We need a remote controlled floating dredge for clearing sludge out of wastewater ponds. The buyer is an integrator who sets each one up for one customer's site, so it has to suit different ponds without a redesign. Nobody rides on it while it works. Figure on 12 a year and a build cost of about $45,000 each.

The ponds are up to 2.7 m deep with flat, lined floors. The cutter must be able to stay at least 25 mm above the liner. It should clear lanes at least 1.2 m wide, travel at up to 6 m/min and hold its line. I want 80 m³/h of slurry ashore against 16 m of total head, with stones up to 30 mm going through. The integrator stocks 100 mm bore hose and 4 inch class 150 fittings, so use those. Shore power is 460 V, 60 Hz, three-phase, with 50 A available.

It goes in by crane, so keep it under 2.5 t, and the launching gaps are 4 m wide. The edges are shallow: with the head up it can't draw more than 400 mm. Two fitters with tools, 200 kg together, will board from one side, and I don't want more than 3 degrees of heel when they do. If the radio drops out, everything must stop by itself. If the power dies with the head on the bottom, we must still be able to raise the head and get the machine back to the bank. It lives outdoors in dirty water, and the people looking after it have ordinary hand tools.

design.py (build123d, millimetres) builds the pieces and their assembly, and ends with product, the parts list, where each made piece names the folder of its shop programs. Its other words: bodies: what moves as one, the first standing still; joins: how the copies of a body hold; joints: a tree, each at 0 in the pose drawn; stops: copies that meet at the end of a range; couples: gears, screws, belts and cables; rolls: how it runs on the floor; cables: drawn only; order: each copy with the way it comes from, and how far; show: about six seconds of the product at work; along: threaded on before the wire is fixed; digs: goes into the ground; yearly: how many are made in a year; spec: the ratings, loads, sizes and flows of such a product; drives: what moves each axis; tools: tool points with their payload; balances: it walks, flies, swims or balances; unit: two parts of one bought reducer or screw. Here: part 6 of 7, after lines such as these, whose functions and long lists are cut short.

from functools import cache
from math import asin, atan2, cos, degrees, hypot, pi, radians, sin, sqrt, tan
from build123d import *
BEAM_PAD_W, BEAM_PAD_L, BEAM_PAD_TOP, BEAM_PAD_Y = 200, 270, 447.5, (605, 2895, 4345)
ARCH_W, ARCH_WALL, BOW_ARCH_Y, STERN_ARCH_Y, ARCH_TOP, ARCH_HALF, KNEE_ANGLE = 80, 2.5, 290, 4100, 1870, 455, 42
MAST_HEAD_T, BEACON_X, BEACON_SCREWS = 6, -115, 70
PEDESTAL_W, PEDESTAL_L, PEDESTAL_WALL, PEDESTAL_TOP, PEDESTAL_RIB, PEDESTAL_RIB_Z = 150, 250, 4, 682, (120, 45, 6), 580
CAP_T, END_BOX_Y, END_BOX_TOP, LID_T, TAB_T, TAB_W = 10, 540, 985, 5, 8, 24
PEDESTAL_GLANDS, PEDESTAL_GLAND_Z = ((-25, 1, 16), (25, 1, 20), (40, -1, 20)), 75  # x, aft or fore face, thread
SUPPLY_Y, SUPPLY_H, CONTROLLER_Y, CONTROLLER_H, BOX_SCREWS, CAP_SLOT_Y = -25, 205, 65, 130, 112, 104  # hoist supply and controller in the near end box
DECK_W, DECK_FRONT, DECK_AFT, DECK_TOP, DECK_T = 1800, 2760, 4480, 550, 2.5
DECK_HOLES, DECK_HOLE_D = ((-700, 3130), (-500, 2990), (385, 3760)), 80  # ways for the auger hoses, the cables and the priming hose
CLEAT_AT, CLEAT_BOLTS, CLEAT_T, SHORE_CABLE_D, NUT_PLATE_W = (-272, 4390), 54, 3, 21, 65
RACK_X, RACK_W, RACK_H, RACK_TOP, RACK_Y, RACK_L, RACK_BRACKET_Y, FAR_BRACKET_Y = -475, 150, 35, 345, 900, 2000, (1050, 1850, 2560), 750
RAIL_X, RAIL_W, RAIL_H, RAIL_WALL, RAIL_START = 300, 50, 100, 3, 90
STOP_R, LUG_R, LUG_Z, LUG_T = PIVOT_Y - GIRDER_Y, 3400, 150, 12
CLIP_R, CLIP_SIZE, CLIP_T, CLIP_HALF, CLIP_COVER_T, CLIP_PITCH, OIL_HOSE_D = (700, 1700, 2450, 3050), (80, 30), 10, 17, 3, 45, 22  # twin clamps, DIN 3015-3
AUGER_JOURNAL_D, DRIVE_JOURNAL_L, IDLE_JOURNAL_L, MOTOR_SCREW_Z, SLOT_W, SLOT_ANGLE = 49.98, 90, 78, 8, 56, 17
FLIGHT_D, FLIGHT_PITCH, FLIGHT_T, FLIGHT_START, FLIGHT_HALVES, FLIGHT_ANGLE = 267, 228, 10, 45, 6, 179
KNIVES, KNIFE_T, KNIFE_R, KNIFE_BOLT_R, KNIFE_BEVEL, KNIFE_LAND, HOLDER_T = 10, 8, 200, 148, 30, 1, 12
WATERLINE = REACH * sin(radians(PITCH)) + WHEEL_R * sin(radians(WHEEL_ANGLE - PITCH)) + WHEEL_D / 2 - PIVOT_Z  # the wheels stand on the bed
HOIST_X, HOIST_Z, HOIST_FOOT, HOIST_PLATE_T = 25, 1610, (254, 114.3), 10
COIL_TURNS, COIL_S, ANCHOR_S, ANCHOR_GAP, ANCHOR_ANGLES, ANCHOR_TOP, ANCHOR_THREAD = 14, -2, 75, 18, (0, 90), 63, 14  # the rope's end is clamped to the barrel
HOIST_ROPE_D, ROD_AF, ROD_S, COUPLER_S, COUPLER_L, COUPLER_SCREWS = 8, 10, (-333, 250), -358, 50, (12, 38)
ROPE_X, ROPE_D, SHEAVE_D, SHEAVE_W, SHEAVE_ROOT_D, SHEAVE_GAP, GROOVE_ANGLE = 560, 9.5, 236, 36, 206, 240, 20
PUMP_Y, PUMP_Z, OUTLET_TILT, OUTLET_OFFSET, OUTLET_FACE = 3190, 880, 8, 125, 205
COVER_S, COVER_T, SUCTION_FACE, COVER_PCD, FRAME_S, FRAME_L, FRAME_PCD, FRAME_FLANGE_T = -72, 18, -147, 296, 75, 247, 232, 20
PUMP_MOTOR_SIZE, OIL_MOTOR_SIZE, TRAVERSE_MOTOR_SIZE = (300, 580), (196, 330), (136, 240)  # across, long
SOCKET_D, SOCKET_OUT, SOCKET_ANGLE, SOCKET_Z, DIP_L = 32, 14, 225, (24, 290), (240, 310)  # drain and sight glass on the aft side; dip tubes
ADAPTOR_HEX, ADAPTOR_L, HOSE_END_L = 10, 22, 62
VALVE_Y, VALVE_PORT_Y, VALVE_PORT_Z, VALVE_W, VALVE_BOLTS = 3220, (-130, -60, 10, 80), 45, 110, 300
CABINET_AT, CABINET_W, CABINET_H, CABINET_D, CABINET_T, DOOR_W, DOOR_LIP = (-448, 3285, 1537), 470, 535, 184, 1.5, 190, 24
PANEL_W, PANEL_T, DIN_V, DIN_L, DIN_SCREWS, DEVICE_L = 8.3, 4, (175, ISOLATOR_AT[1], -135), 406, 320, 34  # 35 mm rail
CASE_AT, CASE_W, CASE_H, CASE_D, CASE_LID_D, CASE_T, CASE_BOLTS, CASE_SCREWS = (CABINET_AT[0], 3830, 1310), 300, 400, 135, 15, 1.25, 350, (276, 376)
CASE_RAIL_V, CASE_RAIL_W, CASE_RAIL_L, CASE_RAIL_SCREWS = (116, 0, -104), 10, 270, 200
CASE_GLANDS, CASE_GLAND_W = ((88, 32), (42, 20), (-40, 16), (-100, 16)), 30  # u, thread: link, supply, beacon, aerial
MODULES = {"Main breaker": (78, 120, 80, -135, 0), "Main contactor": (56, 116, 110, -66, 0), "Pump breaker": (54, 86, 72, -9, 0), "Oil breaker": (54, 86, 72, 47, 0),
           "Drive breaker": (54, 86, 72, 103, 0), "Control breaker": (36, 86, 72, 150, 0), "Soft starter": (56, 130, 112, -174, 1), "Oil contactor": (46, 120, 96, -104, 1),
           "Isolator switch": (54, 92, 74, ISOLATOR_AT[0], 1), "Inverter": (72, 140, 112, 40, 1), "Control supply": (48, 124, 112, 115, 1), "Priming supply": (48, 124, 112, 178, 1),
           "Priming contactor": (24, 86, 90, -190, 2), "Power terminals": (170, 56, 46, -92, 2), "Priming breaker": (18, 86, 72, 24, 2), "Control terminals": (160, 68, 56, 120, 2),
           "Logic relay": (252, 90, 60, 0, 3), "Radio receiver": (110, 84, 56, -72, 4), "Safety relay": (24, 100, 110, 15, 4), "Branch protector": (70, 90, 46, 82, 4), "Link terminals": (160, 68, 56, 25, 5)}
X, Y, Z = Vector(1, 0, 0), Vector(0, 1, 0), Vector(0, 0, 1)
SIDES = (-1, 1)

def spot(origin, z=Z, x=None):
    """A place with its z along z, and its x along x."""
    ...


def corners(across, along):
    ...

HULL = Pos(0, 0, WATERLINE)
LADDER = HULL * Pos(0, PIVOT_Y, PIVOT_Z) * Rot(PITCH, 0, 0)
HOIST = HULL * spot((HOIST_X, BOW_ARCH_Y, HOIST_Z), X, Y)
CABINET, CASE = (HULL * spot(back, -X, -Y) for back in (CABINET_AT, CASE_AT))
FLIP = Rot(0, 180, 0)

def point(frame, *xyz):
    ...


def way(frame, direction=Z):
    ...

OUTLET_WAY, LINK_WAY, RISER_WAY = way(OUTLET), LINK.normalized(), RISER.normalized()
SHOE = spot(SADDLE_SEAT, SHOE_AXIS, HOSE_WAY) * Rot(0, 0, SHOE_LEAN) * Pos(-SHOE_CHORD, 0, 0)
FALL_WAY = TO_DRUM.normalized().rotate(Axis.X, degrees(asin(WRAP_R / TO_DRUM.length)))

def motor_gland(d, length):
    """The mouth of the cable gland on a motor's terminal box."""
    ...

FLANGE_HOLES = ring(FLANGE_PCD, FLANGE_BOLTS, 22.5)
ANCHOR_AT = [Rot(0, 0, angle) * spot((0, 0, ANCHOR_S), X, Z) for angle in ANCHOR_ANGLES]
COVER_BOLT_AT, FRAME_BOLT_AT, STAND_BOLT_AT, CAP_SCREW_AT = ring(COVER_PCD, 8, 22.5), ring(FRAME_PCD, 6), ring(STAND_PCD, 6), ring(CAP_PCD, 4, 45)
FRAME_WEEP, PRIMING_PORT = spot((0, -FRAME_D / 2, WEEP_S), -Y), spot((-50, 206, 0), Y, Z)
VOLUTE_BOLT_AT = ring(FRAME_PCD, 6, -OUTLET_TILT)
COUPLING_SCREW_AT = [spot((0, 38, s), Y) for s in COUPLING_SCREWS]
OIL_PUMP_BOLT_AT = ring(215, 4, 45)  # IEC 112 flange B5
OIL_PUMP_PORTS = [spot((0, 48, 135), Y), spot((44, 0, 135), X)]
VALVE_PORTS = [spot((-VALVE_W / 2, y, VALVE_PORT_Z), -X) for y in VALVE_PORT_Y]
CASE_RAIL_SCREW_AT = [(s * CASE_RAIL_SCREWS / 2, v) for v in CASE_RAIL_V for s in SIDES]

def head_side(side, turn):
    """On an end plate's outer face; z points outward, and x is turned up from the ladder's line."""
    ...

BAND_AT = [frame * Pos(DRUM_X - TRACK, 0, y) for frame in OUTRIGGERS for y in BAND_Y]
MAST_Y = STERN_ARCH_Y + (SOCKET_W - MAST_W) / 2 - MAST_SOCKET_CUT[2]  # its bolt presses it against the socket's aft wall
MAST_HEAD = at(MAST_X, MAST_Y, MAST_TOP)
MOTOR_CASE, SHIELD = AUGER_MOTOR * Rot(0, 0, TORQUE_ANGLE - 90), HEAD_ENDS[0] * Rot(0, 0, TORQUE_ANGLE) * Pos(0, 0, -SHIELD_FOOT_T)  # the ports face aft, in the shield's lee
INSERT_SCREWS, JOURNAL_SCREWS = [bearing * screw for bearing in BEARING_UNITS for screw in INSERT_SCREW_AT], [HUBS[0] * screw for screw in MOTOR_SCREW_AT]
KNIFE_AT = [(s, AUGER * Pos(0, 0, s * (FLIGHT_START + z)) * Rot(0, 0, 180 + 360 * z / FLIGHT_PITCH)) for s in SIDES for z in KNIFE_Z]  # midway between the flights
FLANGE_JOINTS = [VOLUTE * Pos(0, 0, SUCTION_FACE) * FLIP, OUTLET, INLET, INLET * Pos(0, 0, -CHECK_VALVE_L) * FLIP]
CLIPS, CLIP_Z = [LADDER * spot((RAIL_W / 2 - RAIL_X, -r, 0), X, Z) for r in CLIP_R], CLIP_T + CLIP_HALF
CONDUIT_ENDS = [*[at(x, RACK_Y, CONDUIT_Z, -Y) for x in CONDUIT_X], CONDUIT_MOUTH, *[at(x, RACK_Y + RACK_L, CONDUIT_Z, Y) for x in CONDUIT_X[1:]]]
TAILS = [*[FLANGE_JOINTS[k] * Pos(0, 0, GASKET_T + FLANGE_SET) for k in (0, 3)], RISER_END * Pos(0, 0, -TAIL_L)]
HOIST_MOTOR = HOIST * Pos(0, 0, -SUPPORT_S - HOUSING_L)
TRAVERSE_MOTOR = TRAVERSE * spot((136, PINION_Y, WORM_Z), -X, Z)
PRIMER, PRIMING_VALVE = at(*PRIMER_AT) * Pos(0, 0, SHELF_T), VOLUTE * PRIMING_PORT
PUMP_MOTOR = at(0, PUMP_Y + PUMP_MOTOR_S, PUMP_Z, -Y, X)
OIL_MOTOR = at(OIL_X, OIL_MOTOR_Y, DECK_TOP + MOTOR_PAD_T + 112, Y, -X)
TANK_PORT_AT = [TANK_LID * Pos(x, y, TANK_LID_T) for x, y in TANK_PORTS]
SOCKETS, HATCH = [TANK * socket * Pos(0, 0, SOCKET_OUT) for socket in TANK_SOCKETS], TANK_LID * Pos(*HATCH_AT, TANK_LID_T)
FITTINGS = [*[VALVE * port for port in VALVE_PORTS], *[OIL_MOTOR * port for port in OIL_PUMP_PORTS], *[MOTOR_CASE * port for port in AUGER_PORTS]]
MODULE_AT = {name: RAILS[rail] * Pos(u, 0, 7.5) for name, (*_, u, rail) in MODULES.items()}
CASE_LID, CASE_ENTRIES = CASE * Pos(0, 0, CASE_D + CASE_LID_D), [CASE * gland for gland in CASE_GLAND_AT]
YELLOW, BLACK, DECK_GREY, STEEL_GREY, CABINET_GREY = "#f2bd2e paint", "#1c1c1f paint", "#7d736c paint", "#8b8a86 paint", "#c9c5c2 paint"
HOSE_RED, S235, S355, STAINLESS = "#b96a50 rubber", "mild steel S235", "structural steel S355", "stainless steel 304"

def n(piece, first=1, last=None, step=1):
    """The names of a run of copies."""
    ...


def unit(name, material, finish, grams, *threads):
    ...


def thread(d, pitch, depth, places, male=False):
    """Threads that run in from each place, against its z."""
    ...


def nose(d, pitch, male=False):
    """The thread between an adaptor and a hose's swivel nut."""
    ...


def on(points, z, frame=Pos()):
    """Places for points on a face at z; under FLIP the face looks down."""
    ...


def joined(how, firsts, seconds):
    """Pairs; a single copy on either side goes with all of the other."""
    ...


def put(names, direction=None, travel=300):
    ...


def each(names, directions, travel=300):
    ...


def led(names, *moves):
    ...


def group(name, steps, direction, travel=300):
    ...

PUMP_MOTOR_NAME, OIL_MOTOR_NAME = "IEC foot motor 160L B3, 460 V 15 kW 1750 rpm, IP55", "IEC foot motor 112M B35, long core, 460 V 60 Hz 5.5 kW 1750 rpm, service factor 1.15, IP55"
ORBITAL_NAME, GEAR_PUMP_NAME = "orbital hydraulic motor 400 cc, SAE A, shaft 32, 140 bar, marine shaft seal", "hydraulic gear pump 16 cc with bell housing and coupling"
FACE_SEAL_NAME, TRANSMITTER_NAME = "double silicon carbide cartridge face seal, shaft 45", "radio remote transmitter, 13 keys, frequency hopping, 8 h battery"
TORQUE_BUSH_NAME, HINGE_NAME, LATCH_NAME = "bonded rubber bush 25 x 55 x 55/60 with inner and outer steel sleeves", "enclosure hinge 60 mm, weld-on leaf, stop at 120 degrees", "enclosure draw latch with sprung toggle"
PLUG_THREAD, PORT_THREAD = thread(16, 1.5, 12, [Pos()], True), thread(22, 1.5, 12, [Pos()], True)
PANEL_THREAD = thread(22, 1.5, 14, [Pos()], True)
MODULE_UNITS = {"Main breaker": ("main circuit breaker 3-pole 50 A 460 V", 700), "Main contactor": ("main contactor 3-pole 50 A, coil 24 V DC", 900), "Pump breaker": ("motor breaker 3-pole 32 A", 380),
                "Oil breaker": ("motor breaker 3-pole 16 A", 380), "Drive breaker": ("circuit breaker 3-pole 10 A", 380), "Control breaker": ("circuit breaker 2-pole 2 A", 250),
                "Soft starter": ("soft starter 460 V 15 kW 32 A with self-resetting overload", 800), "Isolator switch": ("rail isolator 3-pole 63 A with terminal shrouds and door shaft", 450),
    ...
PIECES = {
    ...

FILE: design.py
    "Seal oiler": unit("oil reservoir 40 ml with sight glass and vent, M16 x 1.5", "brass C360", "brass", 110, PLUG_THREAD),
    "Frame breather": unit("filler and breather plug M16 x 1.5", "brass C360", "brass", 60, PLUG_THREAD),
    "Level gauge": unit("oil level glass on a banjo with drain plug, M16 x 1.5", "brass C360", "brass", 220, PLUG_THREAD),
    "Seal drain": unit("screw plug DIN908 M16x1.5, steel, hexagon socket 8", S235, "zinc steel", 22, PLUG_THREAD),
    "Copper ring": unit("flat sealing ring DIN 7603 16 x 22 x 1.5, copper, for M16", "copper", "copper", 2.3),
    "Priming pump": unit("submersible pump 24 V 90 W with strainer, 60 l/min at 1.5 m", "PP", "black plastic", 900),
    "Priming valve": unit("non-return valve 6 bar with hose elbow 19, M27 x 2", "brass CW617N", "brass", 300, thread(27, 2, 12, [Pos()], True)),
    "Guide bush": unit("sintered bush 20 x 26 x 30", "sintered bronze", "bronze", 45),
    "Volute": unit("slurry pump volute 4 x 4 inch, high-chrome iron, with priming port", "cast iron", YELLOW, 44000, thread(27, 2, 13, [PRIMING_PORT]), thread(12, 1.75, 19, on(COVER_BOLT_AT, COVER_S, FLIP) + on(VOLUTE_BOLT_AT, FRAME_S)),
                   thread(16, 2, 22, [spot((OUTLET_FACE, OUTLET_OFFSET, 0), X, Y) * Pos(x, y, 0) for x, y in FLANGE_HOLES])),
    "Suction cover": unit("slurry pump suction cover 4 inch, high-chrome iron", "cast iron", YELLOW, 26000, thread(16, 2, 22, on(FLANGE_HOLES, SUCTION_FACE, FLIP))),
    "Impeller": unit("open slurry impeller 250 mm, high-chrome iron, balanced", "cast iron", "cast iron", 7600),
    "Impeller key": unit("parallel key DIN6885 A 10 x 8 x 32", "steel C45", "steel", 19),
    "Coupling key": unit("parallel key DIN6885 A 12 x 8 x 45", "steel C45", "steel", 32),
    "Face seal housing": unit(FACE_SEAL_NAME, "stainless steel 316", "stainless steel", 1900),
    "Face seal sleeve": unit(FACE_SEAL_NAME, "stainless steel 316", "stainless steel", 700),
    "Inner ring NU210": unit("cylindrical roller bearing NU210", "bearing steel 100Cr6", "steel", 170),
    "Outer ring NU210": unit("cylindrical roller bearing NU210", "bearing steel 100Cr6", "steel", 290),
    "Inner ring 7310": unit("angular contact ball bearing 7310 B", "bearing steel 100Cr6", "steel", 400),
    "Outer ring 7310": unit("angular contact ball bearing 7310 B", "bearing steel 100Cr6", "steel", 700),
    "Jaw coupling": unit("jaw coupling size 42, 265 N m, bores 42", "cast iron", "steel", 3400, thread(8, 1.25, 17, COUPLING_SCREW_AT)),
    "Motor shim": unit("pack of slotted machinery shims 50 x 50, slot 13, 2 mm in all", STAINLESS, "stainless steel", 33),
    "Pump motor": unit(PUMP_MOTOR_NAME, "aluminium A356", "#5d7f96 paint", 66000),
    "Pump rotor": unit(PUMP_MOTOR_NAME, "electrical steel M400-50A", "steel", 34000),
    "Oil motor": unit(OIL_MOTOR_NAME, "aluminium A356", "#3a4448 paint", 25000, thread(12, 1.75, 15, on(OIL_PUMP_BOLT_AT, 0))),
    "Oil rotor": unit(OIL_MOTOR_NAME, "electrical steel M400-50A", "steel", 12000),
    "Oil pump": unit(GEAR_PUMP_NAME, "aluminium A356", "aluminium", 4200, thread(27, 2, 13, OIL_PUMP_PORTS[:1]), thread(22, 1.5, 13, OIL_PUMP_PORTS[1:])),
    "Oil pump gear": unit(GEAR_PUMP_NAME, "case-hardening steel 16MnCr5", "steel", 1400),
    "Valve block": unit("hydraulic manifold with open-centre 24 V reversing valve, main and cross-port reliefs at 110 bar, pressure switch, return filter and gauge, 40 l/min", "aluminium 6061-T6", "#33312e paint", 11000,
                        thread(22, 1.5, 14, VALVE_PORTS), thread(10, 1.5, 18, on([(0, s * VALVE_BOLTS / 2) for s in SIDES], 0, FLIP))),
    "Port adaptor": unit("hydraulic stud adaptor M22 x 1.5", S235, "zinc steel", 90, PORT_THREAD, nose(22, 1.5, True)),
    "Suction adaptor": unit("hydraulic stud adaptor M27 x 2", S235, "zinc steel", 100, thread(27, 2, 12, [Pos()], True), nose(27, 2, True)),
    "Hose fitting": unit("hydraulic hose end DN12 with swivel nut M22 x 1.5", S235, "zinc steel", 140, nose(22, 1.5)),
    "Suction fitting": unit("hydraulic hose end DN19 with swivel nut M27 x 2", S235, "zinc steel", 200, nose(27, 2)),
    "Suction dip": unit("hydraulic stud adaptor M27 x 2 with threaded dip tube", S235, "zinc steel", 270, thread(27, 2, 12, [Pos()], True), nose(27, 2, True), thread(22, 1.5, 12, [Pos(0, 0, 12 - DIP_L[0])], True)),
    "Return dip": unit("hydraulic stud adaptor M22 x 1.5 with dip tube", S235, "zinc steel", 240, PORT_THREAD, nose(22, 1.5, True)),
    "Suction strainer": unit("suction strainer 125 micron, 40 l/min, M22 x 1.5", STAINLESS, "stainless steel", 150, thread(22, 1.5, 12, [Pos(0, 0, 12)])),
    "Drain plug": unit("magnetic drain plug M22 x 1.5", S235, "zinc steel", 70, PORT_THREAD),
    "Sight glass": unit("oil sight glass M22 x 1.5", "aluminium 6061-T6", "aluminium", 25, PORT_THREAD),
    "Level switch": unit("float level switch 24 V, M22 x 1.5, IP67", "brass C360", "brass", 160, PORT_THREAD),
    "Filler cap": unit("filler breather cap M22 x 1.5", "PA6", "black plastic", 60, PORT_THREAD),
    "DIN rail": unit(f"top-hat rail 35 x 7.5, {DIN_L} long", "galvanised steel DX51D", "zinc steel", 140),
    **{name: unit(sold_as, "PC-ABS V0", "#d8d8d4 plastic", grams) for name, (sold_as, grams) in MODULE_UNITS.items()},
    "Large gland": unit("brass cable gland M32 x 1.5, for 14 to 21 mm, IP68", "brass C360", "nickel", 80, thread(32, 1.5, 8, [Pos()], True)),
    "Large gland nut": unit("gland lock nut M32 x 1.5", "brass C360", "nickel", 14, thread(32, 1.5, 4, [FLIP])),
    "Small gland": unit("brass cable gland M20 x 1.5, for 7 to 13 mm, IP68", "brass C360", "nickel", 32, thread(20, 1.5, 8, [Pos()], True)),
    "Small gland nut": unit("gland lock nut M20 x 1.5", "brass C360", "nickel", 7, thread(20, 1.5, 4, [FLIP])),
    "Signal gland": unit("brass cable gland M16 x 1.5, for 5 to 9 mm, IP68", "brass C360", "nickel", 26, thread(16, 1.5, 8, [Pos()], True)),
    "Signal gland nut": unit("gland lock nut M16 x 1.5", "brass C360", "nickel", 5, thread(16, 1.5, 4, [FLIP])),
    "Cabinet fan": unit("axial fan 92 x 92 x 25, 24 V 4 W, 87 m3/h", "PBT-GF30", "black plastic", 100),
    "Vent filter": unit("louvred filter with mat for a 92 mm fan, IP54", "PC-ABS V0", "#c9c5c2 plastic", 55),
    "Control box": unit("sheet steel terminal box 300 x 400 x 150, IP66, punched to order", "steel DC01", CABINET_GREY, 3200, thread(6, 1, CASE_LID_D - 2, on(corners(*CASE_SCREWS), CASE_D)),
                        thread(4, 0.7, CASE_RAIL_W - 2, on(CASE_RAIL_SCREW_AT, CASE_RAIL_W))),
    "Control lid": unit("lid with gasket for a terminal box 300 x 400, punched to order", "steel DC01", CABINET_GREY, 1500),
    "Box rail": unit(f"top-hat rail 35 x 7.5, {CASE_RAIL_L} long", "galvanised steel DX51D", "zinc steel", 95),
    "Local switch": unit("selector switch 22 mm, three positions, sprung to the middle, 24 V, IP66", "PA6", "black plastic", 40, PANEL_THREAD),
    "Signal lamp": unit("signal lamp 22 mm, LED, 24 V", "PC", "#7a2a2a plastic", 18, PANEL_THREAD),
    "Isolator": unit("lockable door-interlocking handle for a 6 mm shaft, 22 mm hole", "PA6", "#8f9296 plastic", 70, PANEL_THREAD),
    "Hinge base": unit(HINGE_NAME, S235, CABINET_GREY, 75), "Hinge leaf": unit(HINGE_NAME, S235, CABINET_GREY, 27),
    "Latch base": unit(LATCH_NAME, STAINLESS, "stainless steel", 32), "Latch hook": unit(LATCH_NAME, STAINLESS, "stainless steel", 30),
    "Selector": unit("selector switch 22 mm, local, radio and reset, 24 V", "PA6", "black plastic", 70, PANEL_THREAD),
    "Stop button": unit("emergency stop button 22 mm, 40 mm head, 2 NC", "PA6", "red plastic", 56, PANEL_THREAD),
    "Panel nut": unit("panel nut M22 x 1.5", "PA6", "grey plastic", 4, thread(22, 1.5, 4, [FLIP])),
    "Transmitter case": unit(TRANSMITTER_NAME, "PC-ABS", "#2a2a2c plastic", 380),
    "Transmitter keys": unit(TRANSMITTER_NAME, "silicone", "#2a2a2c rubber", 35),
    "Transmitter face": unit(TRANSMITTER_NAME, "PC", "#f6e04a plastic", 25),
    "Snap hook": unit("wire snap hook of a lanyard, 45 long", STAINLESS, "stainless steel", 4),
}

BODIES = {
    "hull": n("Pontoon shell"),
    "ladder": [*n("Pivot eye", 1, 2), *n("Pivot bush", 1, 4), *n("Ladder rail", 1, 2), *n("Cross tube", 1, 4), *n("Stop post", 1, 2), *n("Head arm", 1, 2), "Hoist lug-1", *n("Hose clip", 1, 4), *n("Clip half", 1, 8),
               *n("Clip cover", 1, 4), *n("Clip bolt", 1, 4), "Sensor pad-2", "Angle sensor-1", *n("Limit screw", 5, 6), "Suction pipe-1", "Check valve-1", *n("Flange gasket", 3, 4), *n("Pipe flange", 3, 4),
               *n("Flange bolt", 17, 32), "Hose tail-2", "Suction hose end-2", *n("Hose clamp", 3, 4), "Shroud-1", *n("End plate", 1, 2), *n("Bearing housing", 1, 2), *n("Bearing bolt", 1, 8), "Auger motor-1",
               *n("Auger motor bolt", 1, 2), "Torque arm-1", "Torque post-1", "Torque sleeve-1", "Torque bush-1", "Torque shell-1", "Torque eye-1", "End washer-7", "End bolt-7", *n("Port adaptor", 6, 7), *n("Hose fitting", 6, 7),
               "Motor shield-1", "Shield foot-1", "Shield end-1", *n("Shield bolt", 1, 6), "Grate bar-1", "Grate cross bar-1", *n("Bearing washer", 1, 8), *n("Wheel arm", 1, 2),
               *n("Arm bolt", 1, 4), *n("Gauge axle", 1, 2), *n("Axle bolt", 1, 2), *n("End washer", 1, 2), *n("End bolt", 1, 2), "Shackle-1", "Shackle pin-1", "Hoist chain-1", "Rope eye-1", *n("Rope clip", 1, 3)],
    "auger": ["Auger tube-1", "Drive hub-1", "Idle hub-1", *n("Right flight", 1, 6), *n("Left flight", 1, 6), *n("Knife holder", 1, 20), *n("Knife", 1, 20), *n("Knife bolt", 1, 20), *n("Knife nut", 1, 20), "Auger motor shaft-1",
              *n("Journal screw", 1, 2), *n("Bearing insert", 1, 2), *n("Insert screw", 1, 4)],
    "near wheel": ["Gauge wheel-1"], "far wheel": ["Gauge wheel-2"],
    "drum": ["Drum barrel-1", *n("Drum flange", 1, 2), "Hoist rope-1", *n("Rope clamp", 1, 2), *n("Rope clamp bolt", 1, 2), "Output carrier-1"],
    "second carrier": ["Second carrier-1"], "first carrier": ["First carrier-1"],
    "hoist rotor": ["Hoist armature-1", "Rod coupler-1", *n("Coupler screw", 1, 2), "Drive rod-1", "Brake disc-1", "Sun pinion-1"],
    "drive sheave": ["Drive sheave-1", "Worm wheel-1", "End washer-5", "End bolt-5"], "worm": ["Worm shaft-1"], "traverse rotor": ["Traverse rotor-1"],
    "fore idler": ["Idler sheave-1", *n("Outer ring 6205", 1, 2), "Idler circlip-1"], "aft idler": ["Idler sheave-2", *n("Outer ring 6205", 3, 4), "Idler circlip-2"],
    "bow pulley": ["Guide sheave-1", "Guide bush-1"], "stern pulley": ["Guide sheave-2", "Guide bush-2"],
    "impeller": ["Impeller-1", "Pump shaft-1", "Impeller key-1", "Coupling key-1", "Face seal sleeve-1", "Inner ring NU210-1", *n("Inner ring 7310", 1, 2), "Shaft circlip-1", "Shaft nut-1", "Impeller shim-1", "End washer-6", "End bolt-6",
                 "Jaw coupling-1", *n("Coupling screw", 1, 2), "Pump rotor-1"],
    "oil pump": ["Oil rotor-1", "Oil pump gear-1"],
    "door": ["Door-1", "Door gasket-1", *n("Hinge leaf", 1, 2), *n("Signal lamp", 1, 4), "Isolator-1", "Selector-1", "Stop button-1", *n("Panel nut", 1, 7), "Earth stud-2", "Earth nut-2"],
    "latch": ["Latch hook-1"],
}

SHELLS = n("Pontoon shell", 1, 6)
END_SHELLS = [SHELLS[k] for k in (0, 2, 3, 5)]
# MIG fillets and butts
WELDS = [(n("Bulkhead", 1, 8), END_SHELLS), (n("Pontoon shell", 1, 2), n("Pontoon shell", 2, 3)), (n("Pontoon shell", 4, 5), n("Pontoon shell", 5, 6)), (n("Arch pad", 1, 2), SHELLS[::3]), (n("Beam pad", 1, 6), SHELLS),
         (n("Drum bracket", 1, 8), END_SHELLS), (n("Drum cradle", 1, 8), n("Drum bracket", 1, 8)),
         (n("Bow leg", 1, 2), n("Bow foot", 1, 2)), (n("Stern leg", 1, 2), n("Stern foot", 1, 2)), (n("Arch knee", 1, 4), n("Bow leg", 1, 2) + n("Stern leg", 1, 2)), (n("Arch knee", 1, 4), n("Arch beam", 1, 2)),
         (n("Roof rail", 1, 2), n("Arch beam", 1)), (n("Roof rail", 1, 2), n("Arch beam", 2)), (n("Mast socket"), n("Arch beam", 2) + n("Mast nut")), (n("Mast head"), n("Mast")), (n("Hoist plate"), n("Arch beam")),
         (n("Guide cheek", 1, 4), n("Arch knee", 2, 4, 2)), (n("Saddle arm"), n("Stern leg")), (n("Saddle tube"), n("Saddle arm")), (n("Saddle disc", 1, 2), n("Saddle tube")),
         (n("Pedestal", 1, 2), n("Beam pad", 1, 4, 3)), (n("Pedestal cap", 1, 2), n("Pedestal", 1, 2)), (n("End box", 1, 2), n("Pedestal cap", 1, 2)), (n("Lid tab", 1, 4), n("End box", 1, 2)),
         (n("Girder half"), n("Girder half", 2)), (n("Girder half", 1, 2), n("End box", 1)), (n("Girder half", 1, 2), n("End box", 2)), (n("Girder half"), n("Pedestal", 1, 2)), (n("Limit bracket"), n("Girder half", 1, 2)),
         (n("Beam pad", 2, 3) + n("Beam pad", 5, 6), n("Deck rail", 1, 2)), (n("Deck beam", 1, 2) + n("Deck joist", 1, 2), n("Deck rail", 1)), (n("Deck beam", 1, 2) + n("Deck joist", 1, 2), n("Deck rail", 2)),
         (n("Deck rail", 1, 2) + n("Deck beam", 1, 2) + n("Deck joist", 1, 2), n("Deck plate")), (n("Step"), n("Deck rail")), (n("Hanger", 1, 4), n("Deck joist")),
         (n("Fore stringer"), n("Deck beam") + n("Deck joist") + n("Deck plate")), (n("Aft stringer"), n("Deck joist", 1, 2) + n("Deck plate")), (n("Nut plate", 1, 8), n("Deck rail", 1, 2)),
         (n("Cabinet post", 1, 2) + n("Control post") + n("Shelf post", 1, 2) + n("Oil motor pad", 1, 2) + n("Pump tray") + n("Traverse plate"), n("Deck plate")), (n("Valve shelf"), n("Shelf post", 1, 2)),
         (n("Post sleeve", 1, 2), n("Cabinet post", 2)), (n("Post sleeve", 3, 4), n("Cabinet post")), (n("Post sleeve", 5, 6), n("Control post")),
         (n("Traverse plate"), n("Deck beam") + n("Deck joist") + n("Traverse gusset")), (n("Pump base"), n("Pump tray") + n("Pump stand") + n("Pump motor pad", 1, 2) + n("Stand gusset", 1, 2) + n("Guard end")), (n("Stand gusset", 1, 2), n("Pump stand")),
         (n("Rack bracket", 1, 4), [SHELLS[k] for k in (0, 1, 1, 3)]), (n("Rack"), n("Rack bracket", 1, 3) + n("Conduit clamp", 1, 3) + n("Conduit", 1, 2) + n("Bent conduit")),
         (n("Pivot eye", 1, 2), n("Ladder rail", 1, 2)), (n("Cross tube", 1, 4) + n("Hose clip", 1, 4), n("Ladder rail", 1)), (n("Cross tube", 1, 4), n("Ladder rail", 2)), (n("Stop post", 1, 2), n("Cross tube", 3)),
         (n("Hoist lug"), n("Cross tube", 4)), (n("Suction pipe"), n("Cross tube", 3, 4) + n("Pipe flange", 3)), (n("Head arm", 1, 2), n("Ladder rail", 1, 2)), (n("Head arm", 1, 2), n("End plate", 1, 2)),
         (n("Shroud"), n("Ladder rail", 1, 2) + n("Head arm", 1, 2) + n("End plate", 1, 2) + n("Suction pipe")), (n("Hose tail", 1, 2), n("Pipe flange", 1, 4, 3)), (n("Outlet pipe"), n("Pipe flange", 2) + n("Link pipe")),
         (n("Riser pipe"), n("Link pipe") + n("Riser tail")), (n("Torque post"), n("End plate")), (n("Sensor pad", 1, 2), n("Deck joist") + n("Cross tube")), (n("Lock lug", 1, 2), n("Girder half")), (n("Lock lug", 1, 2), n("Girder half", 2)),
         (n("Pad nut", 1, 8), n("Arch pad", 1, 2)), (n("Pedestal rib", 1, 2), n("Pedestal", 1, 2)), (n("Lifting eye", 1, 2), n("Pedestal cap", 1, 2)), (n("Lifting eye", 3, 4), n("Deck plate")),
         (n("Towing eye"), n("Deck plate") + n("Deck beam", 2)), (n("Guide web", 1, 2), n("Guide cheek", 1, 4)), (n("Saddle rib"), n("Saddle tube") + n("Saddle shoe")), (n("Riser collar"), n("Riser pipe")),
         (n("Grate bar"), n("Shroud")), (n("Grate cross bar"), n("Grate bar")), (n("Torque eye"), n("Torque arm")), (n("Motor shield"), n("Shield foot") + n("Shield end")),
         (n("Step knee", 1, 3), n("Step")), (n("Step knee", 1, 3), n("Deck rail")), (n("Side rim", 1, 2) + n("End rim", 1, 2), n("Pump tray")), (n("Priming shelf"), SHELLS[5:]), (n("Hinge leaf", 1, 2), n("Door")),
         (n("Auger tube"), n("Drive hub") + n("Idle hub") + n("Right flight", 1, 6) + n("Left flight", 1, 6) + n("Knife holder", 1, 20)),
         (n("Drum flange", 1, 2), n("Drum barrel")), (n("Tank shell"), n("Tank bottom") + n("Tank lid") + n("Tank socket", 1, 2))]
PRESS_FITS = [(n("Fill plug", 1, 18), SHELLS), (n("Breather"), n("Girder half")), (n("Pivot bush", 1, 4), n("Pivot eye", 1, 2)), (n("Drum bush", 1, 2), n("Hoist support", 1, 2)), (n("Guide bush", 1, 2), n("Guide sheave", 1, 2)),
              (n("Torque shell"), n("Torque eye")), (n("Cover ring"), n("Suction cover")), (n("Nose ring"), n("Face seal housing")), (n("Lever boot"), n("Brake housing")), (n("Outer ring 6205", 1, 4), n("Idler sheave", 1, 2)),
              (n("Inner ring NU210") + n("Inner ring 7310", 1, 2) + n("Impeller key") + n("Coupling key"), n("Pump shaft")), (n("Cap seal"), n("Bearing cap")), (n("Outer ring NU210") + n("Frame seal"), n("Bearing frame")),
              (n("Face seal sleeve"), n("Pump shaft")), (n("Clinch nut", 1, 6) + n("Earth stud"), n("Cabinet")), (n("Earth stud", 2), n("Door")), (n("Cable bush", 1, 6), (n("Bent conduit") + n("Conduit", 1, 2)) * 2),
              (n("Deck grommet", 1, 3), n("Deck plate"))]
CLAMPS = [(n("Drum band", 1, 8), n("Outrigger drum", 1, 4)), (n("Drum cradle", 1, 8), n("Outrigger drum", 1, 4)), (n("Suction hose end", 1, 2), n("Hose tail", 1, 2)), (n("Hose clamp", 1, 4), n("Suction hose end", 1, 2)),
          (n("Discharge hose"), n("Riser tail") + n("Hose clamp", 5, 6) + n("Hose float", 1, 2)), (n("Rope clip", 1, 3), n("Rope eye")), (n("Rope clamp", 1, 2), n("Hoist rope")),
          (n("Cable cleat"), n("Chafe sleeve"))]
SNAPS = [(n("Idler circlip", 1, 2), n("Idler sheave", 1, 2)), (n("Axle circlip", 1, 2), n("Idler axle", 1, 2)), (n("Shaft circlip"), n("Pump shaft")), (n("Frame circlip"), n("Bearing frame")),
         *[(n(name), n("DIN rail" if rail < 3 else "Box rail", rail % 3 + 1)) for name, (*_, rail) in MODULES.items()]]
JOINS = [*[pair for how, pairs in (("weld", WELDS), ("press", PRESS_FITS), ("clamp", CLAMPS), ("snap", SNAPS)) for a, b in pairs for pair in joined(how, a, b)],
         *joined("glue", n("Foam fill", 1, 6), SHELLS), *joined("glue", n("Door gasket"), n("Door")), *joined("tie", n("Tarpaulin tie", 1, 6), n("Roof rail", 1, 2)), *joined("rests", n("Tarpaulin"), n("Roof rail", 1, 2)),
         *joined("linked", n("Hoist chain"), n("Shackle") + n("Rope eye")), *joined("linked", n("Hoist rope"), n("Drum barrel")), *joined("rests", n("Transmitter case"), n("Girder half", 1, 2)),
         *joined("linked", n("Snap hook"), n("Transmitter case"))]

ALONG, LIFT = way(LADDER, -Y), way(LADDER)  # down the ladder, and square to it
OUTWARD = [way(band, X) for band in BAND_AT]
BOTH_WAYS = (-X, X)


def arch_steps(leg, foot, k):
    knees = n("Arch knee", 2 * k - 1, 2 * k)
    return [put(n("Arch beam", k)), put(knees, -Y, 100), put(n(leg, 1, 2), -Z, 100), put(n(foot, 1, 2), -Z, 50), put(n("Guide cheek", 2 * k - 1, 2 * k), SIDES[k - 1] * Y, 200),
            put(n("Guide web", k), SIDES[k - 1] * Y, 200)]


def bolt_steps(k, out, *onward):
    """The bolts of flange joint k, each swung in from the side."""
    joint = FLANGE_JOINTS[k - 1]
    return [led(n("Flange bolt", 8 * k - 7 + i), out * 40, way(joint, (x, y, 0)) * 0.3, *onward) for i, (x, y) in enumerate(FLANGE_HOLES)]


def flange_steps(k, name, pipe_steps):
    """Gasket, flanged pipe and bolts of joint k."""
    out = way(FLANGE_JOINTS[k - 1])
    return [put(n("Flange gasket", k), out, 30), *group(name, [put(n("Pipe flange", k)), *pipe_steps], out, 30), *bolt_steps(k, out, out * 160)]


def tail_steps(k):
    out = way(TAILS[k - 1])
    return [put(n("Hose tail", k), out, 20), put(n("Suction hose end", k), out, 100), put(n("Hose clamp", 2 * k - 1, 2 * k), out, 100)]


def pontoon_steps(k):
    shell, bulkhead = 3 * k - 2, 4 * k - 3
    return [put(n("Bulkhead", bulkhead), -Y, 50), put(n("Bulkhead", bulkhead + 1), Y, 50), put(n("Pontoon shell", shell + 1), Y, 50),
            *group(f"stern course {k}", [put(n("Pontoon shell", shell + 2)), put(n("Bulkhead", bulkhead + 2), -Y, 50), put(n("Bulkhead", bulkhead + 3), Y, 50)], Y, 50)]


def idler_steps(k):
    rings = [[f"Inner ring 6205-{i}", f"Outer ring 6205-{i}"] for i in (2 * k - 1, 2 * k)]
    return [*group(f"idler {k}", [put(n("Idler sheave", k)), *[put(pair, X, 50) for pair in rings], put(n("Idler circlip", k), X, 20), put(n("Idler axle", k), X, 50), put(n("Axle circlip", k), -X, 20)], -X, 60),
            put(n("Idler nut", k), X, 40)]


def head_steps(k):
    """The bearing and the gauge wheel at one end of the head."""
    out = BOTH_WAYS[k - 1]
    wheel = [put(n("Wheel arm", k)), put(n("Gauge axle", k), -out, 20), put(n("Axle bolt", k), out, 40), put(n("Gauge wheel", k), -out, 60), put(n("End washer", k), -out, 20), put(n("End bolt", k), -out, 30)]
    return [put([f"Bearing housing-{k}", f"Bearing insert-{k}"], out, 80), *[put(n(name, 4 * k - 3, 4 * k), out, 40) for name in ("Bearing washer", "Bearing bolt")],
            *group(f"wheel {k}", wheel, out, 150), put(n("Arm bolt", 2 * k - 1, 2 * k), out, 25)]


AUGER_STEPS = [put(n("Auger tube")), put(n("Drive hub"), -X, 40), put(n("Idle hub"), X, 40),
               *[put([f"Right flight-{k}", f"Left flight-{k}"], LIFT * SIDES[k % 2], 200) for k in range(1, FLIGHT_HALVES + 1)],
               *[put([f"Knife holder-{k}", f"Knife holder-{k + KNIVES}"], way(place, X), 150) for k, (_, place) in enumerate(KNIFE_AT[:KNIVES], 1)],
               *[put([f"Knife-{k}", f"Knife-{k + KNIVES}"], way(place, X), 160) for k, (_, place) in enumerate(KNIFE_AT[:KNIVES], 1)],
               put(n("Knife bolt", 1, KNIVES), -X, 42), put(n("Knife bolt", KNIVES + 1, 2 * KNIVES), X, 42),
               *[led(n("Knife nut", k), -s * X * 22, way(place, X) * 100) for k, (s, place) in enumerate(KNIFE_AT, 1)]]
MOTOR_STEPS = [put(n("Torque arm")), put(n("Torque eye"), -X, 50), put(["Torque shell-1", "Torque bush-1", "Torque sleeve-1"], -X, 70), put(["Auger motor-1", "Auger motor shaft-1"], -X, 80),
               *[led(n("Auger motor bolt", k), -X * 35, way(MOTOR_CASE, s * X) * 60) for k, s in enumerate(SIDES, 1)]]

LADDER_STEPS = [put(n("Cross tube", 1, 4)), put(n("Ladder rail", 1, 2), -LIFT, 50), put(n("Pivot eye", 1, 2), -ALONG, 120), put(n("Stop post", 1, 2), LIFT, 50), put(n("Hoist lug"), LIFT, 60), put(n("Hose clip", 1, 4), X, 50),
                put(n("Suction pipe"), -LIFT, 120), put(n("Pipe flange", 3), -ALONG, 30), put(n("Shroud"), ALONG, 50), put(n("Head arm", 1, 2), -LIFT, 250), *each(n("End plate", 1, 2), BOTH_WAYS, 50),
                put(n("Grate bar"), ALONG, 40), put(n("Grate cross bar"), ALONG, 40), put(n("Torque post"), -X, 30), put(n("Sensor pad", 2), LIFT, 20), put(n("Pivot bush", 1, 3, 2), -X, 40), put(n("Pivot bush", 2, 4, 2), X, 40),
                *group("auger", AUGER_STEPS, -way(head_side(1, SLOT_ANGLE), X), 500), *head_steps(1), *head_steps(2), *each(n("Insert screw", 1, 4), map(way, INSERT_SCREWS), 15),
                *group("auger motor", MOTOR_STEPS, -X, 80), put(n("End washer", 7), -X, 20), put(n("End bolt", 7), -X, 30), *each(n("Journal screw", 1, 2), map(way, JOURNAL_SCREWS), 15),
                *[put(n(name, 6, 7), way(MOTOR_CASE, Y), 20) for name in ("Port adaptor", "Hose fitting")], put(n("Angle sensor"), LIFT, 20), put(n("Limit screw", 5, 6), LIFT, 25),
                *group("shield", [put(n("Shield foot")), put(n("Motor shield"), -X, 30), put(n("Shield end"), -X, 30)], -X, 320), put(n("Shield bolt", 1, 6), -X, 25),
                put(n("Flange gasket", 3), -ALONG, 30), put(n("Check valve"), -ALONG, 30), *bolt_steps(3, ALONG), *flange_steps(4, "ladder tail", tail_steps(2)),
                put(n("Clip half", 1, 4), X, 30), put(n("Clip half", 5, 8), X, 30), put(n("Clip cover", 1, 4), X, 30), put(n("Clip bolt", 1, 4), X, 50)]

GEAR_SET = ["Ring gear housing-1", "Output carrier-1", "Second carrier-1", "First carrier-1", "Sun pinion-1"]
HOIST_STEPS = [put(n("Hoist support")), put(n("Drum bush"), X, 50),
               *group("brake", [put(n("Brake housing")), put(["Hoist brake-1", "Brake disc-1"], X, 160), put(n("Brake screw", 1, 3), X, 160), put(n("Screw plug"), -Y, 20), put(n("Signal gland", 10), -Z, 20),
                                put(n("Lever boot"), Y, 20), put(n("Release lever"), Y, 70)], -X, 30),
               put(n("Housing screw", 1, 4), -X, 170),
               *group("drum", [put(n("Drum barrel")), *each(n("Drum flange", 1, 2), BOTH_WAYS, 80), {"put": n("Hoist rope"), "in_place": "wound"},
                               *[put(n(name, k), way(HOIST * anchor), 40) for name in ("Rope clamp", "Rope clamp bolt") for k, anchor in enumerate(ANCHOR_AT, 1)]], X, 80),
               put(n("Tie rod", 1, 4), X, 30), put(n("Tie screw", 1, 4), -X, 90),
               *group("gear end", [put(n("Hoist support", 2)), put(n("Drum bush", 2), -X, 50), put(GEAR_SET, X, 60), put(n("Gear end screw", 1, 4), X, 150)], X, 80), put(n("Tie screw", 5, 8), X, 90),
               *group("hoist motor", [put(["Hoist motor-1", "Brush cover-1", "Hoist armature-1"]), put(n("Rod coupler"), X, 40), put(n("Drive rod"), X, 40), put(n("Coupler screw", 1, 2), Z, 15)], -X, 660),
               put(n("Hoist motor screw", 1, 4), -X, 25), put(n("Winding cap"), -X, 20)]

SHAFT_STEPS = [put(n("Pump shaft")), put(["Inner ring NU210-1", "Outer ring NU210-1"], -Y, 200), put(n("Shaft circlip"), -Y, 180)]
PUMP_STEPS = [put(n("Bearing frame")), put(n("Frame seal"), -Y, 100), *group("shaft", SHAFT_STEPS, Y, 340), put(n("Frame circlip"), Y, 240),
              *[put([f"Inner ring 7310-{k}", f"Outer ring 7310-{k}"], Y, 160) for k in (1, 2)], put(n("Shaft nut"), Y, 100), *group("cap", [put(n("Bearing cap")), put(n("Cap seal"), Y, 20)], Y, 110), put(n("Cap screw", 1, 4), Y, 45),
              *group("face seal", [put(["Face seal housing-1", "Face seal sleeve-1"]), {"put": n("Nose ring"), "in_place": "opened"}, put(n("Back ring"), Y, 10)], -Y, 160), put(n("Seal screw", 1, 4), -Y, 80),
              put(n("Impeller shim"), -Y, 50), put(n("Impeller key"), -X, 20), put(n("Volute"), -Y, 100), put(n("Frame bolt", 1, 6), Y, 40), put(n("Impeller"), -Y, 130),
              put(n("End washer", 6), -Y, 90), put(n("End bolt", 6), -Y, 100), *group("cover", [put(n("Suction cover")), {"put": n("Cover ring"), "in_place": "opened"}], -Y, 50), put(n("Cover bolt", 1, 8), -Y, 40),
              put(n("Coupling key"), -X, 20), put(n("Jaw coupling"), Y, 70), put(n("Copper ring", 1, 2), Z, 20), put(n("Seal oiler") + n("Frame breather"), Z, 20),
              put(n("Copper ring", 3, 4), -Z, 20), put(n("Seal drain") + n("Level gauge"), -Z, 20), put(n("Priming valve"), way(PRIMING_VALVE), 20)]

TANK_STEPS = [put(n("Tank bottom")), put(n("Tank shell"), Z, 30), put(n("Tank socket", 1, 2), way(SOCKETS[0]), 30), put(n("Tank lid"), Z, 30), put(n("Drain plug") + n("Sight glass"), way(SOCKETS[0]), 20),
              put(n("Suction dip") + n("Return dip") + n("Filler cap") + n("Level switch"), Z, 330), led(n("Suction strainer"), -Z * 14, HATCH.position - TANK_PORT_AT[0].position, Z * 400),
              put(n("Hatch gasket"), Z, 20), put(n("Hatch cover"), Z, 20), put(n("Hatch screw", 1, 6), Z, 20)]

DOOR_STEPS = [put(n("Door")), *[put([f"Hinge leaf-{k}", f"Hinge base-{k}"], -Y, 20) for k in (1, 2)], put(n("Earth stud", 2), -X, 20), put(n("Earth nut", 2), X, 20), put(n("Door gasket"), X, 40),
              put(n("Signal lamp", 1, 4) + n("Isolator") + n("Selector") + n("Stop button"), -X, 50), put(n("Panel nut", 1, 7), X, 50)]
CABINET_STEPS = [put(n("Cabinet")), put(n("Earth stud"), -Z, 20), put(n("Earth nut"), Z, 20), put(n("Clinch nut", 1, 4), Y, 20), put(n("Clinch nut", 5, 6), -Y, 20),
                 put(n("Large gland", 1, 3) + n("Small gland", 1, 5) + n("Signal gland", 1, 5), -Z, 20), put(n("Large gland nut", 1, 3) + n("Small gland nut", 1, 5) + n("Signal gland nut", 1, 5), Z, 20),
                 put(n("Cabinet fan"), Z, 20), *each(n("Vent filter", 1, 2), (-Z, Y), 30), put(n("Fan screw", 1, 4), -Z, 50), put(n("Vent screw", 1, 4), Y, 25), put(n("Vent nut", 1, 4), Z, 10), put(n("Vent nut", 5, 8), -Y, 10)]
CASE_STEPS = [put(n("Control box")), put(n("Large gland", 4) + n("Small gland", 6) + n("Signal gland", 6, 7), -Z, 20), put(n("Large gland nut", 4) + n("Small gland nut", 6) + n("Signal gland nut", 6, 7), Z, 20),
              put(n("Box rail", 1, 3), -X, 150), put(n("Rail screw", 7, 12), -X, 150)]
CASE_LID_STEPS = [put(n("Control lid")), put(n("Local switch", 1, 4), -X, 50), put(n("Panel nut", 8, 11), X, 50)]
CABINET_GEAR, CASE_GEAR = ([f"{name}-1" for name, (*_, rail) in MODULES.items() if rail // 3 == k] for k in range(2))

ORDER = [
    put(SHELLS[::3]), *pontoon_steps(1), *pontoon_steps(2), put(n("Beam pad", 1, 6), Z, 120),
    *[step for k in (1, 2) for step in group(f"arch pad {k}", [put(n("Arch pad", k)), put(n("Pad nut", 4 * k - 3, 4 * k), -Z, 60)], Z, 120)],
    *each(n("Drum bracket", 1, 8), OUTWARD, 60), *each(n("Drum cradle", 1, 8), OUTWARD, 60),
    put(n("Rack bracket", 1, 3), X, 100), put(n("Rack bracket", 4) + n("Priming shelf"), -X, 100), put(n("Rack"), Z, 50), put(n("Bent conduit") + n("Conduit", 1, 2), Z, 50), put(n("Conduit clamp", 1, 3), Z, 60),
    put(n("Deck rail", 1, 2), Z, 50), put(n("Deck beam", 1, 2) + n("Deck joist", 1, 2), Z, 150), put(n("Hanger", 1, 4), -Z, 120), put(n("Sensor pad"), -Z, 250),
    put(n("Fore stringer") + n("Aft stringer") + n("Nut plate", 1, 8), Z, 60), put(n("Step knee", 1, 3), -X, 80), put(n("Step"), Z, 50), put(n("Deck plate"), Z, 50),
    put(n("Cabinet post", 1, 2) + n("Control post") + n("Shelf post", 1, 2) + n("Oil motor pad", 1, 2) + n("Pump tray"), Z, 50), put(n("Post sleeve", 1, 6), X, 60), put(n("Valve shelf"), Z, 50), put(n("Pump base"), Z, 200), put(n("Pump stand") + n("Pump motor pad", 1, 2), Z, 50),
    put(n("Stand gusset", 1, 2) + n("Guard end"), Z, 200), put(n("Side rim", 1, 2), Z, 20), put(n("End rim", 1, 2), Z, 20), put(n("Traverse plate"), -Y, 650), put(n("Traverse gusset"), -Y, 50),
    put(n("Pedestal", 1, 2), Z, 50), put(n("Pedestal cap", 1, 2), Z, 50), put(n("End box", 1, 2), Z, 50), put(n("Lid tab", 1, 4), Z, 30), *each(n("Girder half", 1, 2), (-Y, Y), 300),
    put(n("Limit bracket") + n("Lock lug", 1, 2), -Z, 30), put(n("Pedestal rib", 1, 2), -Y, 100), put(n("Lifting eye", 1, 4), Z, 20), put(n("Towing eye"), Y, 100),
    *group("bow arch", [*arch_steps("Bow leg", "Bow foot", 1), put(n("Hoist plate"), -Z, 50)], -Y, 500),
    *group("stern arch", [*arch_steps("Stern leg", "Stern foot", 2), put(n("Mast socket"), Z, 50), put(n("Mast nut"), -Y, 30), put(n("Saddle arm"), Y, 50), put(n("Saddle tube"), Y, 50),
                          *[put(n(name), way(SHOE, X), 100) for name in ("Saddle rib", "Saddle shoe")], *each(n("Saddle disc", 1, 2), BOTH_WAYS, 30)], Z, 100),
    put(n("Bow bolt", 1, 8), Z, 45), *[led(n("Stern bolt", k, k + 1), Z * 45, X * SIDES[k // 2 % 2] * 60) for k in range(1, 9, 2)],
    *[led(n("Foot nut", k, k + 1), -Z * 22, X * SIDES[k // 2 % 2] * 60, -Z * 110) for k in range(1, 9, 2)], put(n("Roof rail", 1, 2), Z, 50),
    # The foam goes in by a hose after all welding, in three lifts that each rise freely; the plugs follow once it has come out of both vents and cured
    {"put": n("Foam fill", 1, 6), "in_place": "poured"}, put(n("Fill plug", 1, 18), Z, 30), put(n("Breather") + n("Deck grommet", 1, 3), Z, 30), *each(n("Cable bush", 1, 6), [way(end) for end in CONDUIT_ENDS], 15),
    put(n("Limit switch", 2), -Z, 250), put(n("Limit screw", 3, 4), -Z, 250), put(n("Priming pump"), -X, 150), put(n("Priming screw", 1, 2), Z, 20),
    *group("ladder", LADDER_STEPS, -Z, 900), *each(n("Pivot pin", 1, 2), (X, -X), 100), put(n("Keeper", 1, 2), Z, 30), put(n("Keeper bolt", 1, 2), X, 25), put(n("Keeper bolt", 3, 4), -X, 25),
    put(n("Limit switch"), -X, 30), put(n("Limit screw", 1, 2), -X, 25), *each(n("Lock bolt", 1, 2), BOTH_WAYS, 90),
    put(n("Hoist supply") + n("Hoist controller"), Z, 320), put(n("Supply screw", 1, 4), Z, 320), put(n("Small gland", 7) + n("Signal gland", 8), Y, 20), put(n("Small gland", 8), -Y, 20),
    put(n("Lid gasket", 1, 2), Z, 30), put(n("Hoist lid") + n("Locker lid"), Z, 30), put(n("Lid screw", 1, 8) + n("Small gland", 9) + n("Signal gland", 9), Z, 20),
    # The chain's end link is threaded over an eye of the open shackle, which is then pinned to the lug; the rope is led through the other end link and clipped
    *group("hoist", HOIST_STEPS, -Z, 100), put(n("Hoist bolt", 1, 4), Z, 40), *group("chain", [put(n("Shackle")), {"put": n("Hoist chain"), "in_place": "threaded"}], FALL_WAY, 60), put(n("Shackle pin"), X, 45),
    {"put": n("Rope eye"), "in_place": "threaded"}, put(n("Rope clip", 1, 3), FALL_WAY, 250),
    *idler_steps(1), *idler_steps(2), put(["Gear case-1", "Worm wheel-1", "Worm shaft-1", "Traverse motor-1", "Traverse rotor-1"], X, 80), put(n("Gear bolt", 1, 4), -X, 30),
    put(n("Drive sheave"), -X, 60), put(n("End washer", 5), -X, 20), put(n("End bolt", 5), -X, 30),
    *[step for k, s in enumerate(SIDES, 1) for step in (*group(f"pulley {k}", [put(n("Guide sheave", k)), put(n("Guide bush", k), X, 40)], s * Y, 150), put(n("Guide pin", k), -s * X, 50),
                                                        put(n("End washer", k + 2), s * X, 20), put(n("End bolt", k + 2), s * X, 30))],
    *group("pump", PUMP_STEPS, -Y, 180), *[led(n("Stand bolt", k), Y * 45, X * SIDES[x < 0] * 40, Z * 250) for k, (x, _) in sorted(enumerate(STAND_BOLT_AT, 1), key=lambda bolt: bolt[1][1])],  # the lowest first
    put(n("Motor shim", 1, 4), Z, 20), put(["Pump motor-1", "Pump rotor-1"], Y, 80),
    *[led(n("Pump motor bolt", k, k + 1), (0, 0, 36), (s * 120, 0, 0)) for k, s in zip((1, 3), SIDES)], put(n("Coupling screw", 1, 2), Z, 25), put(n("Coupling guard"), Z, 300), put(n("Guard screw", 1, 2), Z, 15),
    *group("oil unit", [put(["Oil motor-1", "Oil rotor-1"]), put(["Oil pump-1", "Oil pump gear-1"], Y, 80), put(n("Oil pump bolt", 1, 4), Y, 35), put(n("Suction adaptor"), Z, 20), put(n("Port adaptor", 5), -X, 20)], -X, 400),
    *[led(n("Oil motor bolt", k, k + 1), (0, 0, 31), (s * 45, 0, 0)) for k, s in zip((1, 3), SIDES)],
    {"group": "tank", "steps": TANK_STEPS}, led(["@tank"], Z * 70, Y * 500), put(n("Tank bolt", 1, 4), Z, 30), *[led(n("Tank nut", k), -Z * 70, X * 350, -Z * 100) for k in range(1, 5)],
    put(n("Valve block"), Z, 30), put(n("Valve bolt", 1, 2), -Z, 25), put(n("Port adaptor", 1, 4), -X, 20), put(n("Hose fitting", 1, 5), -X, 20), put(n("Hose fitting", 8) + n("Suction fitting", 2), Z, 20), put(n("Suction fitting"), Z, 350),
    *group("control box", CASE_STEPS, -X, 150), put(n("Cabinet bolt", 5, 6), X, 80), put(n("Cabinet nut", 9, 10), -X, 150), put(CASE_GEAR, -X, 150),
    *group("control lid", CASE_LID_STEPS, -X, 60), put(n("Box screw", 1, 4), -X, 30),
    *flange_steps(1, "pump tail", tail_steps(1)), put(n("Flange gasket", 2), OUTLET_WAY, 30),
    {"group": "outlet", "steps": [put(n("Outlet pipe")), put(n("Pipe flange", 2), -OUTLET_WAY, 30), put(n("Link pipe"), LINK_WAY, 100), put(n("Riser pipe"), RISER_WAY, 100),
                                  put(n("Riser collar"), RISER_WAY, 250), put(n("Riser tail"), RISER_WAY, 20)]},
    led(["@outlet"], OUTLET_WAY * 30, Z * 400, Y * 90, -X * 900), *bolt_steps(2, OUTLET_WAY),
    *group("cabinet", CABINET_STEPS, -Y, 800), put(n("Cabinet bolt", 1, 4), X, 80),
    *[put(names, -X, 700) for names in (n("Cabinet nut", 1, 4), n("Mounting panel"), n("Cabinet nut", 5, 8), n("DIN rail", 1, 3), n("Rail screw", 1, 6), CABINET_GEAR)],
    *group("door", DOOR_STEPS, -X, 700), put(n("Door screw", 1, 4), -Y, 15), put(["Latch base-1", "Latch hook-1"], Y, 30), put(n("Door screw", 5, 6), Y, 15),
    *group("mast", [put(n("Mast")), put(n("Mast head"), Z, 30), put(n("Beacon"), Z, 30), put(n("Beacon screw", 1, 2), -Z, 25)], Z, 170), put(n("Mast bolt"), -Y, 30),
    *each(n("Outrigger drum", 1, 4), OUTWARD[::2], 400), *each(n("Drum band", 1, 8), OUTWARD, 400),
    *[put(n("Band bolt", 2 * k + 1, 2 * k + 2), out, 40) for k, out in enumerate(OUTWARD)],
    *group("floating line", [put(n("Discharge hose")), put(n("Hose clamp", 5, 6), -RISER_WAY, 90), put(n("Hose float", 1), Y, 1000), put(n("Hose float", 2), Y, 500)], RISER_WAY, 300),
    put(n("Chafe sleeve"), Z, 30), put(n("Cable cleat"), Z, 30), put(n("Cleat bolt", 1, 2), Z, 20), put(n("Cleat nut", 1, 2), -Z, 15),
    put(n("Tarpaulin"), Z, 400), {"put": n("Tarpaulin tie", 1, 6), "in_place": "tied"}, put(["Transmitter case-1", "Transmitter keys-1", "Transmitter face-1"], Z, 60),
    {"put": n("Snap hook"), "in_place": "opened"},
]


# Cables, hoses and ropes

def cable(d, finish, *stations):
    return {"d": d, "finish": finish, "through": [[body, place, heading.normalized()] for body, place, heading in stations]}


def laid(d, *corners, body="hull"):
    """Stations of a cable in straight runs, with a bend of three diameters and more at each corner."""
    points = [point(HULL, *p) if isinstance(p, tuple) else p for p in corners]
    legs = [b - a for a, b in zip(points, points[1:])]
    stations = [(body, points[0], legs[0])]
    for corner, before, after in zip(points[1:], legs, legs[1:]):
        back = 3.2 * d * tan(radians(before.get_angle(after)) / 2)
        stations += [(body, corner - before.normalized() * back, before), (body, corner + after.normalized() * back, after)]
    return [*stations, (body, points[-1], legs[-1])]


def lead(d, *corners):
    return cable(d, "black rubber", *laid(d, *corners))


def hung(*points):
    """Stations of a free curve through points of the hull."""
    points = [point(HULL, *p) for p in points]
    return [("hull", b, c - a) for a, b, c in zip(points, points[1:], points[2:])]


def mouth(place, start, run):
    """A straight run out of a fitting or gland."""
    return point(place, 0, 0, start), point(place, 0, 0, start + run)


def terminal(name, across, side):
    """A module's upper (1) or lower (-1) terminals."""
    width, height, depth, *_ = MODULES[name]
    return MODULE_AT[name] * Pos(across * width / 3.5, side * 0.4 * height, 0.65 * depth - 3)


def over(end):
    """The point in front of a terminal, clear of all modules."""
    return Vector(CABINET_AT[0] - WIRE_W, end.position.Y, end.position.Z)


def wire(d, finish, a, b):
    """Over the modules' fronts, from one terminal to another."""
    return cable(d, finish, *laid(d, a.position, over(a), over(b), b.position))


def door_wire(d, finish, start, *corners):
    """Along the door, and in a slack loop beside the hinges into the cabinet."""
    behind = Vector(CABINET_AT[0] - DOOR_LOOP[0][2], start.Y, start.Z)
    loop = [point(CABINET, *corner) for corner in DOOR_LOOP]
    return cable(d, finish, *laid(d, start, behind, *loop[:2], body="door"), *laid(d, *loop[2:], *corners))


def up_the_mast(entry, side):
    """From under the control box, up its back and along the roof rail, to the beacon."""
    x, y = -432 + 5 * side, entry.position.Y
    return [point(entry, 0, 0, 60), Vector(x, y, entry.position.Z - 60), (x, y, ARCH_TOP - 4), (x, 3980, ARCH_TOP - 4), (x + 56, 4030 - 4 * side, ARCH_TOP - 4), (x + 116, 4040 - 4 * side, 1930),
            (-306, MAST_Y - 4 * side, 2100), (-306, MAST_Y - 4 * side, 2480), *mouth(MAST_HEAD * Pos(BEACON_X, -3.5 * side, MAST_HEAD_T) * FLIP, 0, 50)[::-1]]


def underside(name, u):
    """Where a cable meets a module from below."""
    _, height, _, middle, _ = MODULES[name]
    return point(MODULE_AT[name], u - middle, -height / 2, 12)


def fed(d, name, u, gland, *corners, onward=(), box=CABINET):
    """From the underside of a terminal row, out through a gland."""
    return cable(d, "black rubber", ("hull", underside(name, u), -Z), *laid(d, point(box * gland, 0, 0, -10), *corners), *onward)


def linked(d, u, gland, k, *corners):
    """From the cabinet's control terminals, behind the posts, to the control box's terminals by its gland k."""
    entry, x = mouth(CASE_ENTRIES[k], -10, 40 + 3.2 * d), corners[-1][0]
    return fed(d, CONTROL, u, gland, *corners, Vector(x, entry[1].Y, entry[1].Z), *entry[::-1], onward=[("hull", underside(LINK_ROW, CASE_GLANDS[k][0]), Z)])


def under(gland, z):
    """The point below a cabinet gland."""
    top = (CABINET * gland).position
    return Vector(top.X, top.Y, WATERLINE + z)


def reeved(start, wheels, end):
    """Stations of the traverse rope over wheels (y, z, radius); a negative radius takes it under the wheel."""
    wheels = [(*start, 0), *wheels, (*end, 0)]
    headings = [degrees(atan2(z2 - z1, y2 - y1) + asin((r2 - r1) / hypot(y2 - y1, z2 - z1))) for (y1, z1, r1), (y2, z2, r2) in zip(wheels, wheels[1:])]
    stations = []
    for (y, z, r), enter, leave in zip(wheels, headings[:1] + headings, headings + headings[-1:]):
        wrap = (leave - enter) % 360 - 360 * (r > 0)
        steps = int(abs(wrap) / 45) + 1
        for heading in [enter + wrap * k / steps for k in range(steps + 1)] if r else [enter]:
            stations.append(("hull", point(HULL, ROPE_X, y, z) + Z.rotate(Axis.X, heading) * r, Y.rotate(Axis.X, heading)))
    return stations


def auger_hose(k):
    """From the valve through the deck, slack past the pivot, and down the ladder's clips."""
    side, (x, y) = SIDES[k], DECK_HOLES[0]
    port, y = VALVE_Y + VALVE_PORT_Y[k], y + side * 14
    motor = mouth(FITTINGS[7 - k], HOSE_END_L, 200 - 12 * side)
    rail = [point(LADDER, CLIP_X, -r, -side * CLIP_PITCH / 2) for r in (CLIP_R[0] - 40, CLIP_R[-1] + 45)]
    across = [point(LADDER, *p) for p in ((CLIP_X + 60, -LUG_R + 110, 160 - 16 * side), (-480, -LUG_R - 110, 215 - 16 * side))]
    return cable(OIL_HOSE_D, "black rubber", *laid(OIL_HOSE_D, *mouth(FITTINGS[k], HOSE_END_L, 79), (-856, port, 740), (x, y, 640), (x, y, 470), (-200, y, 470)),
                 ("ladder", point(LADDER, -90 + 30 * side, -420, -side * 60), ALONG - LIFT), *laid(OIL_HOSE_D, *rail, *across, *motor[::-1], body="ladder"))


WIRE_W, CLIP_X = 138, RAIL_W / 2 - RAIL_X + CLIP_Z
DOOR_LOOP = ((192, -175, 144), (202, -150, 144), (195, 50, WIRE_W), (188, 100, WIRE_W), (135, 100, WIRE_W))  # two points on the door, the others in the cabinet
DECK_Z, FALL_X = DECK_TOP + SHORE_CABLE_D / 2, HOIST_X + COIL_S - (COIL_TURNS - 1) * HOIST_ROPE_D / 2
PUMP_GLAND, OIL_GLAND, TRAVERSE_GLAND = PUMP_MOTOR * motor_gland(*PUMP_MOTOR_SIZE), OIL_MOTOR * motor_gland(*OIL_MOTOR_SIZE), TRAVERSE_MOTOR * motor_gland(*TRAVERSE_MOTOR_SIZE)
HOIST_TERMINALS = [point(HOIST_MOTOR, 0, -72, -45 + s * 10) for s in SIDES]
SUPPLY_TOP, CONTROLLER_TOP, RISE_Y = PEDESTAL_TOP + CAP_T + SUPPLY_H + 12, PEDESTAL_TOP + CAP_T + CONTROLLER_H + 12, END_BOX_Y + CAP_SLOT_Y
SUPPLY_AT, CONTROLLER_AT = END_BOX_Y + SUPPLY_Y, END_BOX_Y + CONTROLLER_Y
GLAND_Z, RACK_END = BEAM_PAD_TOP + PEDESTAL_GLAND_Z, RACK_Y + RACK_L
POWER, CONTROL, RADIO, SAFETY, LOGIC, FUSES, LINK_ROW = "Power terminals", "Control terminals", "Radio receiver", "Safety relay", "Logic relay", "Branch protector", "Link terminals"
